**Background**

Small workshops run light milling machines, lathes and rotary tables with a Morse taper 2 socket. They need to hold straight-shank cutters of many sizes in them. Most already own ER32 collets and the spanners for them. They need an ER32 collet chuck holder on an MT2 shank, supplied with one 12 mm collet.

**Goals**

- Use the full 1 mm closing range of every ER32 collet.
- Let the user free the collet without a punch or a blow on the cutter.
- Carry 10 Nm of cutting torque on a 12 mm shank, with at least twofold reserve against slip, and 500 N sideways at the collet's face.
- Take normal tightening of 100 Nm (400 N on a 250 mm spanner) and survive 136 Nm.
- Run out no more than 0.03 mm on a ground pin at the collet.
- Meet balance grade G6.3 at 10,000 rpm.
- Project at most 75 mm ahead of the gauge line, as headroom is short, and weigh at most 0.75 kg.

**Constraints**

- Spindle: MT2 to DIN 228 A, 17.780 mm at the gauge line, tail 64 mm behind it. Anything wider than the taper stays at least 5 mm ahead of the line.
- Drawbar: M10 × 1.5, entering up to 25 mm and pulling about 5 kN.
- Collets: ER32 to ISO 15488 B. Spare ER32 nuts with M40 × 1.5 thread must fit.
- Spanners: a 34 mm open spanner, and a hook spanner for 50 mm nuts with six slots.
- Use is indoors, among chips and coolant. The holder must not rust in ordinary workshop storage.
- Volume is 5,000 a year, in batches. This is a middle-priced product: cost matters, but accuracy sells it.
- Processes and suppliers are open.

---

Positions on the body are measured from the gauge line, positive toward the cutter.

**What the loads decide**

1. **Two friction joints carry the cut.** They are the Morse taper and the collet. With 5 kN on the drawbar, friction of 0.12 and a mean taper radius of 8.16 mm, the taper carries 0.12 × 5,000 / (sin 1.43° + 0.12 cos 1.43°) × 8.16 mm = 34 Nm. That covers the 10 Nm cut without a key, but not the 100 Nm of tightening. The body therefore needs its own spanner flats.

2. **The hardest tightening, 136 Nm, sets the strength.** The nut loses torque in the thread and on the collet's 30° cone. At friction 0.12 these need about 6.6 Nm per kN, so 100 Nm gives 15 kN of thrust. Well oiled, at friction 0.10, 136 Nm gives about 25 kN. That is the strength case.

**One body from drawbar to socket**

3. **Shank and chuck are one piece.** A separate shank would save bar, since turning from bar removes more than two thirds of the metal. But its joint would have only the 14 mm behind the socket to resist 500 N × 62 mm = 31 Nm, and its error would add to the run-out. Forging would save metal too, but every working face would still need machining. At 5,000 a year in batches, bar is the simpler start.

4. **The flats sit behind the socket's cone.** They are 33.8 mm across and 15 mm long, from the shoulder at 5 mm to 20 mm. The socket floor is at 19 mm. Cutting the solid base from 14 to 4 mm would shorten the holder by 10 mm. It would also put 11 mm of the flats over the socket, with walls down to 4.3 mm there against 7.4 mm on the round sides. The socket would then spread unevenly under clamping. The projection limit allows the longer body.

5. **The neck lets the grinding wheel leave the taper.** It is 17 mm in diameter, with a 1 mm radius at the shoulder. The side load acts 64.3 mm ahead of it: 500 × 64.3 / 452 mm³ = 71 MPa in bending, with the 8.5 mm bore taken off. Notches raise it to about 180 MPa, reversing each turn; the steel stands about 400 MPa.

6. **The tail takes the drawbar and the lathe centre.** A 60° seat, 11.5 mm across, steadies the slim shank. A 10.5 mm entry leads to M10 thread from 4 to 28 mm deep, beyond the drawbar's 25 mm reach. The tip is reduced to 13.5 mm, so a bruise there stays below the taper.

7. **The body is 20MnCr5, case-hardened to about 58 HRC.** The taper and socket need a hard skin; the neck and tail need a tough core. Steel hardened right through to that figure would be brittle at the neck. Both threads are kept soft with stop-off paste, because a 0.6 mm case would make the crests of a 0.9 mm deep thread brittle.

**Room for the collet to close**

8. **The socket is 35 mm deep.** It is 32 mm at the mouth and tapers 8° a side to a 23.5 mm clearance bore. Closing the bore by 1 mm takes 0.5 / tan 8° = 3.56 mm of collet travel. The collet's tail starts 27.3 mm deep, so 4.1 mm remains behind it when closed.

9. **The nose carries 16 mm of full-depth M40 × 1.5.** The nut covers 11.5 mm when the collet is just seated. The front cone adds 0.87 mm to the collet's travel, so the nut advances 4.42 mm and covers 15.9 mm. The thread then runs out into the 40 mm barrel.

10. **Thread and nose are strong enough.** At first grip about 9 mm is engaged at full depth, or six turns. With three quarters of the shear cylinder as metal, 25,000 / (0.75 × π × 38.4 × 9) = 31 MPa. The socket's wedge puts about 16 kN of hoop tension on roughly 170 mm² of wall. That averages about 95 MPa, and reaches 43 MPa × 16 / 3.1 = 220 MPa at the mouth, where the wall under the thread is 3.1 mm. The core yields at about 550 MPa.

**Getting the collet out again**

11. **The nut must pull the collet.** An 8° cone sticks once friction passes tan 8° = 0.14, which a dry or dirty socket can reach. A plain nut would leave the user reaching for a punch.

12. **The extractor is an off-centre lip.** A concentric lip with the same hold would have a 30.55 mm bore. The 33 mm collet head would have to shrink 2.45 mm to pass, while the collet closes only 1 mm. A 32.75 mm bore set 1.1 mm off centre lets the head tilt in and spring through by 0.25 mm. The lip overlaps the open head by 1.2 mm on its high side, and by 0.7 mm when the collet is fully closed.

13. **The lip must not stop the nut early.** It meets the nose after 5.2 mm of nut travel, 0.78 mm after the collet is fully closed. I estimate that tolerances and elastic give use up 0.6 mm of this.

14. **Four holes balance the lip.** Its high side is worth 842 mm² × 1.5 × 1.1 × 0.00785 = 10.9 g mm. G6.3 allows 3.8 g mm for 640 g at 10,000 rpm. Four holes of 2 × 5 mm in the rear face take off 10.6 g mm.

15. **The nut is 42CrMo4, hardened and tempered.** It needs strength through its section more than a glass-hard skin. At 136 Nm one slot flank takes 5.7 kN on about 8 × 1.35 mm of flat face, or 530 MPa of the roughly 900 MPa at which it yields. The front wall is 2.8 mm thick at the recess: 25,000 / (π × 35 × 2.8) = 81 MPa in shear. Bending at the recess corner is higher. I estimate a peak near 700 MPa, still to be tested.

**Making**

- Body: turn from both ends, mill the flats, carburise and harden, blacken, then grind taper, barrel and thread crests. Grind the socket last, held by the taper, so both share one axis.
- Nut: turn thread and seat in one chucking. Mill the lip and drill the balancing holes in one set-up, then mill the slots. Harden, blacken, and grind seat and rear face.
- Collet: bought, ER32 form B, 12 to 11 mm, run-out 0.01 mm. It is a standard wear part, and users will add other sizes.

**Assembly**

1. Wash, demagnetise and gauge the pieces.
2. Oil thread and cones lightly; keep the Morse taper and the collet bore dry.
3. Tilt the collet over the lip's high side and press it upright until it clicks.
4. Screw nut and collet onto the nose by hand.
5. Check run-out on a ground pin in a master spindle, then oil and pack.

**Check against the brief**

- Full 1 mm closing: met as drawn, with 0.78 mm of nut travel left, but not shown at the worst tolerances, where about 0.2 mm is left by estimate. Tolerances and give must be summed, and the lip thinned if they use more.
- Collet freed without a blow: met by the lip, as a jam at friction 0.2 takes 2.6 kN, or 145 MPa on its 18 mm² of overlap; the click-in force is to be tested over the tolerance range.
- Cutting torque: met by calculation for the 20 Nm needed, 34 Nm at the taper and, at 15 kN of thrust, 0.12 × 77 kN of radial grip × 6 mm = 55 Nm on a 12 mm shank.
- Side load: met by calculation, 180 of 400 MPa at the neck and, by estimate, under 20 MPa in the wedged collet.
- Tightening, 100 and 136 Nm: to be tested at the nut's recess corner, whose radius must grow if it yields; thread, nose and slots hold by the sums above.
- Run-out 0.03 mm: to be tested. Socket and collet are each allowed 0.01 mm; the nut's seat is allowed 0.02 mm to its thread. If all three reached the pin they would make 0.04 mm, so the nut's share must be worked out.
- G6.3 at 10,000 rpm: not shown. The nut is nearly balanced as drawn, but scatter may add about 3 g mm, and its 120 g then pass the 3.8 g mm allowed once 0.01 mm off centre on the thread. Each nut must be balanced singly and centred better, then tested.
- Projection: met, 66.7 of 75 mm.
- Mass: met, 0.64 of 0.75 kg with collet.
- Spindle, drawbar, collet, nut and spanner fits: met as drawn, but for the shoulder's radius. The shank is 17.78 mm at the gauge line, with its tail 64 mm behind and the shoulder 5 mm ahead, which is the limit. Its radius outgrows the taper just before that, so the shoulder must move 0.2 mm forward, and its tolerance must run forward only. The nut is 50 mm across, with six slots 6.5 mm wide and 2.5 mm deep. The other sizes are given above; tapers are to be gauged.
- Rust: blackening and oil, on ground faces oil alone; to be tested.
- Cost and volume: not costed; work times and prices at 5,000 a year are needed before release.

**Trade-offs I accept**

- The centre seat leaves a thin rim at the tail. The drawbar must take the knock-out blow.
- Thread flanks stay as cut, so the nut centres less exactly than on a ground thread. This stays open: they must be ground if run-out or balance needs it.
- Stop-off paste is applied by hand, which costs time and needs care.
- Six slots need six clampings on a three-axis mill.

design.py (build123d, millimetres) builds the pieces and their assembly, and ends with product, the parts list, where each made piece names the folder of its shop programs. Its other words: bodies: what moves as one, the first standing still; joints: a tree, each at 0 in the pose drawn; stops: copies that meet at the end of a range; followers: pushed along until they touch; order: each copy with the way it comes from, and how far; show: about six seconds of the product at work; stands: false if it is held, hung or bolted down; mounted: what a wall, door or bench holds; comes_out: pulls right out; pushed: stays until it is moved on; part_of: the larger machine; yearly: how many are made in a year; spec: the ratings, loads, sizes and flows of such a product; turn: leaves its place by turning; tolerances: datums, sizes and fits that matter, by piece.

FILE: design.py
"""ER32 collet chuck on a Morse taper 2 drawbar shank. Each piece's z runs along the axis, toward the cutter."""
from math import radians, sqrt, tan

from build123d import *


# Shank: MT2, DIN 228 A. The body's origin lies on the gauge line.
MORSE_D, MORSE_TAPER = 17.78, 0.04995
TAIL_Z, SHOULDER_Z = -64, 5
TIP_D, TIP_LENGTH, TIP_RADIUS, TIP_RAMP = 13.5, 5.5, 0.8, 0.8
NECK_D, NECK_LENGTH, NECK_RADIUS, NECK_RAMP = 17, 3, 1, 0.4
CENTRE_D, CENTRE_ANGLE = 11.5, 60
ENTRY_D, ENTRY_DEPTH = 10.5, 4  # leads the drawbar in, depth
DRAWBAR_D, DRAWBAR_PITCH, DRAWBAR_DEPTH = 10, 1.5, 28  # M10, its core drilled right through

# Barrel
BARREL_D, BARREL_CHAMFER = 40, 0.5
FLATS_ACROSS, FLAT_LENGTH = 33.8, 15  # for a 34 mm open spanner

# Nose: ER32, ISO 15488, with M40 x 1.5
NOSE_Z, THREAD_LENGTH = 54, 16  # at full depth, then it runs out in the barrel
THREAD_D, THREAD_PITCH, THREAD_CHAMFER = 40, 1.5, 1  # class 6g, in a nut of 6H
BAND_WIDTH, BAND_DEPTH = 1.5, 0.2
SOCKET_D, SOCKET_ANGLE, SOCKET_CHAMFER = 32, 8, 0.3
CLEARANCE_D, SOCKET_DEPTH, FLOOR_RADIUS = 23.5, 35, 1  # room behind the closed collet

# Collet: a stock ER32, ISO 15488 B. Its origin lies where the cone is 32 across; inside the nut
COLLET_D, COLLET_LENGTH, COLLET_CHAMFER = 33, 40, 0.5
COLLET_BORE, COLLET_RANGE, BORE_CHAMFER = 12, 1, 0.3  # grips shanks of 12 to 11
HEAD_LENGTH, HEAD_ANGLE, HEAD_Z, HEAD_LAND = 5.5, 30, 7.2, 0.2
GROOVE_D, GROOVE_WIDTH = 29.2, 3.6
SLITS_PER_END, SLIT_WIDTH, SAW_D = 8, 0.8, 63
FRONT_BRIDGE, REAR_BRIDGE = 6, 8  # left along the bore beyond each slit

# Nut: ER32, ISO 15488. Its origin lies on the rear face.
NUT_D, NUT_LENGTH, NUT_CHAMFER = 50, 22.5, 1
BEVEL_LENGTH, BEVEL_ANGLE, BEVEL_RADIUS = 3.5, 30, 1.5  # front face
MOUTH_D = 41.5  # chamfer that starts the thread
SLOTS, SLOT_WIDTH, SLOT_DEPTH, SLOT_Z = 6, 6.5, 2.5, 7.5  # for a hook spanner
SLOT_CHAMFER, SLOT_RADIUS = 0.4, 0.75
UNDERCUT_D, UNDERCUT_WIDTH, UNDERCUT_RAMP, UNDERCUT_RADIUS = 40.5, 3, 0.25, 1.2  # ends the thread
LIP_D, LIP_OFFSET, LIP_WIDTH, LIP_PLAY = 32.75, 1.1, 1.5, 0.5  # off-centre extractor; the collet's head springs through it
LIP_CHAMFER = 0.4  # leads the head in
BALANCE_HOLES, BALANCE_D, BALANCE_DEPTH = 4, 2, 5  # take off the 11 g mm of the lip's high side
BALANCE_CIRCLE, BALANCE_STEP = 45, 15  # in the rear face
RECESS_D, RECESS_WIDTH, RECESS_RADIUS = 35, 1.5, 0.6  # lets the collet's head tilt in
OPENING_D = 29.2
ENGAGED, NUT_TURN = 11.5, 2  # the nut on the nose, with the collet just seated
TILT_ANGLE, TILT_ASIDE, TILT_Z = 19, 9, -1.5  # how the collet swings into the nut, over the lip's high side

SOCKET_SLOPE, HEAD_SLOPE = tan(radians(SOCKET_ANGLE)), tan(radians(HEAD_ANGLE))
TIP_Z, NECK_Z = TAIL_Z + TIP_LENGTH, SHOULDER_Z - NECK_LENGTH
CORE_D = DRAWBAR_D - DRAWBAR_PITCH
FLAT_Z, FLAT_DEPTH = SHOULDER_Z + FLAT_LENGTH, (BARREL_D - FLATS_ACROSS) / 2
THREAD_Z, BAND_D = NOSE_Z - THREAD_LENGTH, THREAD_D - 2 * BAND_DEPTH
BAND_Z = THREAD_Z + BAND_WIDTH
CONE_DEPTH = (SOCKET_D - CLEARANCE_D) / 2 / SOCKET_SLOPE
COLLET_FRONT = HEAD_Z + HEAD_LENGTH
COLLET_REAR, GROOVE_Z = COLLET_FRONT - COLLET_LENGTH, HEAD_Z - GROOVE_WIDTH
SAW_LEAD = sqrt(SAW_D ** 2 - (SAW_D - COLLET_BORE) ** 2) / 2
FRONT_SAW_Z, REAR_SAW_Z = COLLET_REAR + REAR_BRIDGE + SAW_LEAD, COLLET_FRONT - FRONT_BRIDGE - SAW_LEAD
RECESS_Z = ENGAGED + HEAD_Z - LIP_PLAY
LIP_Z, SEAT_Z = RECESS_Z - LIP_WIDTH, RECESS_Z + RECESS_WIDTH
THREAD_START_Z, UNDERCUT_Z = (MOUTH_D - THREAD_D) / 2, LIP_Z - UNDERCUT_WIDTH
NUT_FACE_D = NUT_D - 2 * BEVEL_LENGTH / tan(radians(BEVEL_ANGLE))
OPENING_Z = ENGAGED + HEAD_Z + HEAD_LAND + (COLLET_D - OPENING_D) / 2 / HEAD_SLOPE
SLOT_END_Z = SLOT_Z + SLOT_WIDTH / 2
BALANCE_SPAN = (BALANCE_HOLES - 1) * BALANCE_STEP
NUT_Z, AXIS_HEIGHT = NOSE_Z - ENGAGED, NUT_D / 2
CLAMP_STROKE = COLLET_RANGE / 2 / SOCKET_SLOPE  # the collet's way from just seated to fully closed
NUT_TRAVEL = LIP_Z - ENGAGED  # until the lip meets the nose; a shank of 11 is gripped 0.8 before that
COLLET_TRAVEL = NUT_TRAVEL * HEAD_SLOPE / (HEAD_SLOPE + SOCKET_SLOPE)
NUT_RELEASE = ENGAGED - THREAD_START_Z  # back until the threads part
NUT_OFF, NUT_TIGHT = -360 * NUT_RELEASE / THREAD_PITCH, round(360 * NUT_TRAVEL / THREAD_PITCH)


def morse_r(z):
    """The shank, at z ahead of the gauge line."""
    return (MORSE_D + MORSE_TAPER * z) / 2


def cone_r(z):
    """Socket and collet, at z ahead of the socket's mouth."""
    return SOCKET_D / 2 + SOCKET_SLOPE * z


def head_r(z):
    """Collet head and nut seat, at z ahead of the socket's mouth."""
    return COLLET_D / 2 - HEAD_SLOPE * (z - HEAD_Z - HEAD_LAND)


def corner(sketch, r, z):
    return sketch.vertices().sort_by_distance((r, z, 0))[0]


def make_body():
    with BuildPart() as body:
        with BuildSketch(Plane.XZ) as outline:  # tip, MT2 taper, neck and barrel
            Polygon((0, TAIL_Z), (TIP_D / 2, TAIL_Z), (TIP_D / 2, TIP_Z - TIP_RAMP), (morse_r(TIP_Z), TIP_Z),
                    (morse_r(NECK_Z), NECK_Z), (NECK_D / 2, NECK_Z + NECK_RAMP), (NECK_D / 2, SHOULDER_Z),
                    (BARREL_D / 2, SHOULDER_Z), (BARREL_D / 2, NOSE_Z), (0, NOSE_Z), align=None)
            fillet(corner(outline, TIP_D / 2, TAIL_Z), TIP_RADIUS)
            fillet(corner(outline, NECK_D / 2, SHOULDER_Z), NECK_RADIUS)
            chamfer(corner(outline, BARREL_D / 2, SHOULDER_Z), BARREL_CHAMFER)
            chamfer(corner(outline, BARREL_D / 2, NOSE_Z), THREAD_CHAMFER)
        revolve(axis=Axis.Z)
        with BuildSketch(Plane.XZ):  # band between barrel and crests
            Polygon((BARREL_D / 2, THREAD_Z), (THREAD_D / 2, BAND_Z), (BAND_D / 2, BAND_Z - BAND_DEPTH),
                    (BAND_D / 2, THREAD_Z + BAND_DEPTH), align=None)
        revolve(axis=Axis.Z, mode=Mode.SUBTRACT)
        with BuildSketch(Plane.XZ) as socket:  # ER32 socket
            with Locations((0, NOSE_Z)):
                Polygon((0, 0), (0, -SOCKET_DEPTH), (CLEARANCE_D / 2, -SOCKET_DEPTH), (CLEARANCE_D / 2, -CONE_DEPTH),
                        (cone_r(-SOCKET_CHAMFER), -SOCKET_CHAMFER), (cone_r(-SOCKET_CHAMFER) + SOCKET_CHAMFER, 0), align=None)
            fillet(corner(socket, CLEARANCE_D / 2, NOSE_Z - SOCKET_DEPTH), FLOOR_RADIUS)
        revolve(axis=Axis.Z, mode=Mode.SUBTRACT)
        with Locations(Plane((0, 0, TAIL_Z), z_dir=(0, 0, -1))):  # centre seat and M10 drawbar hole
            CounterSinkHole(ENTRY_D / 2, CENTRE_D / 2, ENTRY_DEPTH, CENTRE_ANGLE)
            CounterBoreHole(CORE_D / 2, DRAWBAR_D / 2, DRAWBAR_DEPTH)
        with BuildSketch(Plane.XZ):  # spanner flats, each ending in a 45 degree ramp
            Polygon((FLATS_ACROSS / 2, SHOULDER_Z), (BARREL_D / 2, SHOULDER_Z), (BARREL_D / 2, FLAT_Z + FLAT_DEPTH),
                    (FLATS_ACROSS / 2, FLAT_Z), align=None)
            mirror(about=Plane.YZ)
        extrude(amount=BARREL_D / 2, both=True, mode=Mode.SUBTRACT)
    return body.part


def make_nut():
    with BuildPart() as slot:  # one round-ended, chamfered spanner slot
        with BuildSketch(Plane.XY.offset(SLOT_END_Z)) as half, Locations((NUT_D / 2, 0)):
            Polygon((-SLOT_DEPTH, 0), (SLOT_CHAMFER, 0), (SLOT_CHAMFER, SLOT_WIDTH / 2 + 2 * SLOT_CHAMFER),
                    (-SLOT_CHAMFER, SLOT_WIDTH / 2), (-SLOT_DEPTH, SLOT_WIDTH / 2), align=None)
            fillet(corner(half, NUT_D / 2 - SLOT_DEPTH, SLOT_WIDTH / 2), SLOT_RADIUS)
        revolve(axis=Axis((0, 0, SLOT_END_Z), (1, 0, 0)))
        extrude(half.sketch, amount=NUT_LENGTH)
        mirror(about=Plane.XZ)
    with BuildPart() as nut:
        with BuildSketch(Plane.XZ) as outline:
            Polygon((0, 0), (NUT_D / 2, 0), (NUT_D / 2, NUT_LENGTH - BEVEL_LENGTH), (NUT_FACE_D / 2, NUT_LENGTH),
                    (0, NUT_LENGTH), align=None)
            chamfer(corner(outline, NUT_D / 2, 0), NUT_CHAMFER)
            fillet(corner(outline, NUT_D / 2, NUT_LENGTH - BEVEL_LENGTH), BEVEL_RADIUS)
        revolve(axis=Axis.Z)
        with BuildSketch(Plane.XZ) as bore:  # mouth, M40 x 1.5 and undercut
            Polygon((0, 0), (MOUTH_D / 2, 0), (THREAD_D / 2, THREAD_START_Z),
                    (THREAD_D / 2, UNDERCUT_Z), (UNDERCUT_D / 2, UNDERCUT_Z + UNDERCUT_RAMP), (UNDERCUT_D / 2, LIP_Z),
                    (0, LIP_Z), align=None)
            fillet(corner(bore, UNDERCUT_D / 2, LIP_Z), UNDERCUT_RADIUS)
        revolve(axis=Axis.Z, mode=Mode.SUBTRACT)
        with BuildSketch(Plane.XZ) as seat:  # recess, ER32 seat and front opening
            Polygon((0, RECESS_Z), (RECESS_D / 2, RECESS_Z), (RECESS_D / 2, SEAT_Z), (head_r(SEAT_Z - ENGAGED), SEAT_Z),
                    (OPENING_D / 2, OPENING_Z), (OPENING_D / 2, NUT_LENGTH), (0, NUT_LENGTH), align=None)
            fillet(corner(seat, RECESS_D / 2, SEAT_Z), RECESS_RADIUS)
        revolve(axis=Axis.Z, mode=Mode.SUBTRACT)
        with Locations(Plane((0, -LIP_OFFSET, LIP_Z), z_dir=(0, 0, -1))):  # extractor lip, high toward +y
            CounterSinkHole(LIP_D / 2, LIP_D / 2 + LIP_CHAMFER, LIP_WIDTH, 90)
        with BuildSketch(), PolarLocations(BALANCE_CIRCLE / 2, BALANCE_HOLES, 90 - BALANCE_SPAN / 2, BALANCE_SPAN, endpoint=True):
            Circle(BALANCE_D / 2)
        extrude(amount=BALANCE_DEPTH, mode=Mode.SUBTRACT)
        with PolarLocations(0, SLOTS):
            add(slot.part, mode=Mode.SUBTRACT)
    return nut.part


def make_collet():
    with BuildPart() as collet:
        with BuildSketch(Plane.XZ) as outline:  # cone, extraction groove and head
            Polygon((0, COLLET_REAR), (cone_r(COLLET_REAR), COLLET_REAR), (cone_r(GROOVE_Z), GROOVE_Z),
                    (GROOVE_D / 2, GROOVE_Z), (GROOVE_D / 2, HEAD_Z), (COLLET_D / 2, HEAD_Z), (COLLET_D / 2, HEAD_Z + HEAD_LAND),
                    (head_r(COLLET_FRONT), COLLET_FRONT), (0, COLLET_FRONT), align=None)
            chamfer(corner(outline, cone_r(COLLET_REAR), COLLET_REAR), COLLET_CHAMFER)
        revolve(axis=Axis.Z)
        with Locations((0, 0, COLLET_FRONT)):
            CounterSinkHole(COLLET_BORE / 2, COLLET_BORE / 2 + BORE_CHAMFER, counter_sink_angle=90)
        # slits from the front and, between them, from the rear; each ends in the saw's arc
        for phase, middle in (0, FRONT_SAW_Z + COLLET_LENGTH / 2), (0.5, REAR_SAW_Z - COLLET_LENGTH / 2):
            planes = [Plane.XZ.rotated((0, 0, (i + phase) * 360 / SLITS_PER_END)) for i in range(SLITS_PER_END)]
            with BuildSketch(*planes), Locations((SAW_D / 2, middle)):
                SlotCenterToCenter(COLLET_LENGTH, SAW_D, rotation=90)
            extrude(amount=SLIT_WIDTH / 2, both=True, mode=Mode.SUBTRACT)
    return collet.part


if __name__ == "__main__":
    assembly = Compound(children=[
        Location((0, 0, AXIS_HEIGHT), (-90, 0, 0)) * make_body(),  # Body-1
        Location((0, NOSE_Z, AXIS_HEIGHT), (-90, 0, 0)) * make_collet(),  # Collet-1
        Location((0, NUT_Z, AXIS_HEIGHT), (-90, 0, NUT_TURN)) * make_nut(),  # Nut-1
    ])

# Where the faces that locate are gauged
ON_TAPER, ON_NOSE = [0, MORSE_D / 2, 0], [0, (SOCKET_D + THREAD_D) / 4, NOSE_Z]
ON_SOCKET = [0, cone_r(-CONE_DEPTH / 2), NOSE_Z - CONE_DEPTH / 2]
ON_NUT_THREAD, ON_NUT_REAR = [THREAD_D / 2, 0, UNDERCUT_Z / 2], [(NUT_D + MOUTH_D) / 4, 0, 0]
ON_SEAT = [0, head_r(SEAT_Z + 1 - ENGAGED), SEAT_Z + 1]

product = {
    "name": "MT2 ER32 collet chuck",
    "yearly": 5000,
    "pieces": {
        # flats, shoulder, neck and tip stay black
        "Body": {"folder": "body", "material": "case-hardening steel 20MnCr5", "finish": "ground steel", "threads": [
            {"male": True, "d": THREAD_D, "pitch": THREAD_PITCH, "from": [0, 0, NOSE_Z], "to": [0, 0, THREAD_Z]},
            {"male": False, "d": DRAWBAR_D, "pitch": DRAWBAR_PITCH, "from": [0, 0, TAIL_Z + ENTRY_DEPTH],
             "to": [0, 0, TAIL_Z + DRAWBAR_DEPTH]}]},
        # rear face and seat are ground bright
        "Nut": {"folder": "nut", "material": "alloy steel 42CrMo4", "finish": "blackened steel", "threads": [
            {"male": False, "d": THREAD_D, "pitch": THREAD_PITCH, "from": [0, 0, THREAD_START_Z], "to": [0, 0, UNDERCUT_Z]}]},
        "Collet": {"bought": "ER32 collet ISO 15488 B, 12-11, head 33 h10, run-out 0.01", "material": "spring steel", "finish": "ground steel"},
    },
    # the collet snaps into the nut and turns freely there, so it has its own body and no join
    "bodies": {"body": ["Body-1"], "nut": ["Nut-1"], "collet": ["Collet-1"]},
    "joints": [
        # thread friction keeps the setting
        {"name": "tighten", "type": "screw", "on": "body", "moves": "nut", "at": [0, NOSE_Z, AXIS_HEIGHT],
         "axis": [0, -1, 0], "pitch": THREAD_PITCH, "range": [NUT_OFF, NUT_TIGHT], "comes_out": True},
        # past 0 the collet also closes; before 0 it is free to turn
        {"name": "close", "type": "slide", "on": "body", "moves": "collet", "at": [0, NOSE_Z, AXIS_HEIGHT],
         "axis": [0, -1, 0], "range": [-NUT_RELEASE, COLLET_TRAVEL], "comes_out": True}],
    # the stop of the empty chuck; in use the cutter's shank ends the travel sooner
    "stops": [{"joint": "tighten", "at": NUT_TIGHT, "between": ["Nut-1", "Body-1"]}],
    # in by the seat, out by the lip; while it closes, the collet moves 0.8 of the nut's way
    "followers": [{"joint": "close", "between": ["Collet-1", "Nut-1"], "pushed": True}],
    "order": [
        {"put": ["Body-1"]},
        {"group": "head", "steps": [
            {"put": ["Nut-1"]},
            {"put": ["Collet-1"], "from": [0, -1, 0], "travel": COLLET_LENGTH,  # its head gives 0.25 at the lip
             "turn": {"at": [0, NOSE_Z + TILT_Z, AXIS_HEIGHT - TILT_ASIDE], "axis": [1, 0, 0], "angle": TILT_ANGLE}}]},
        {"put": ["@head"], "from": [0, 1, 0], "travel": COLLET_LENGTH}],  # screwed on
    "show": [{"move": {"tighten": NUT_OFF}, "seconds": 2}, {"move": {"tighten": 720}, "seconds": 3},
             {"move": {"tighten": 0}, "seconds": 1}],
    "stands": False, "mounted": ["Body-1"], "part_of": "milling machine",
    "spec": {
        "size": [NUT_D, NOSE_Z + COLLET_FRONT - TAIL_Z, NUT_D], "grams": 640,
        "rpm": 10000,  # top speed, for which the nut's lip is balanced out
        "mates": [["Body-1", "MT2 shank"], ["Body-1", "M10"], ["Body-1", "ER32 chuck"], ["Nut-1", "ER32 nut"],
                  ["Collet-1", "ER32 collet"]],
        "work": [{"drive": "tighten", "by": "arm", "rated": 100000, "out": "close", "newtons": 15000,
                  "travel": CLAMP_STROKE}],  # 400 N on the user's 250 mm spanner
        # the 500 N are one side force on a cutter, which fills the collet and wedges it solid in the body
        "loads": [{"joint": "tighten", "newton_metres": 136},
                  {"on": "Collet-1", "newtons": 500, "way": [1, 0, 0], "at": [0, NOSE_Z + COLLET_FRONT, AXIS_HEIGHT]},
                  {"on": "Body-1", "newtons": 500, "way": [1, 0, 0], "at": [0, NOSE_Z, AXIS_HEIGHT]}]},
    # a cone's size holds at the given point, its angle to ISO 1947; its position is its run-out to the first datum
    "tolerances": {
        "Body": {"general": "ISO 2768-mK; cones js7 AT5, run-out 0.01", "datums": [ON_TAPER, ON_NOSE], "features": [
            {"at": ON_TAPER, "size": "js7", "angle": "AT5", "ra": 0.4},
            {"at": ON_SOCKET, "size": "JS7", "angle": "AT5", "position": 0.01, "ra": 0.4},
            {"at": ON_NOSE, "place": 0.05},
            {"at": [0, BARREL_D / 2, FLAT_Z], "size": "h7", "position": 0.01, "ra": 0.4},
            *[{"at": [side * FLATS_ACROSS / 2, 0, FLAT_Z - FLAT_LENGTH / 2], "place": 0.04} for side in (1, -1)]]},
        "Nut": {"general": "ISO 2768-mK; seat JS9 AT8, run-out 0.02", "datums": [ON_NUT_THREAD, ON_NUT_REAR], "features": [
            {"at": ON_SEAT, "size": "JS9", "angle": "AT8", "position": 0.02, "ra": 0.4},
            {"at": [LIP_D / 2, -LIP_OFFSET, LIP_Z + LIP_WIDTH / 2], "size": "JS10", "position": 0.15},
            *[{"at": [0, COLLET_D / 2, z], "place": 0.05} for z in (LIP_Z, RECESS_Z)]]}},
}
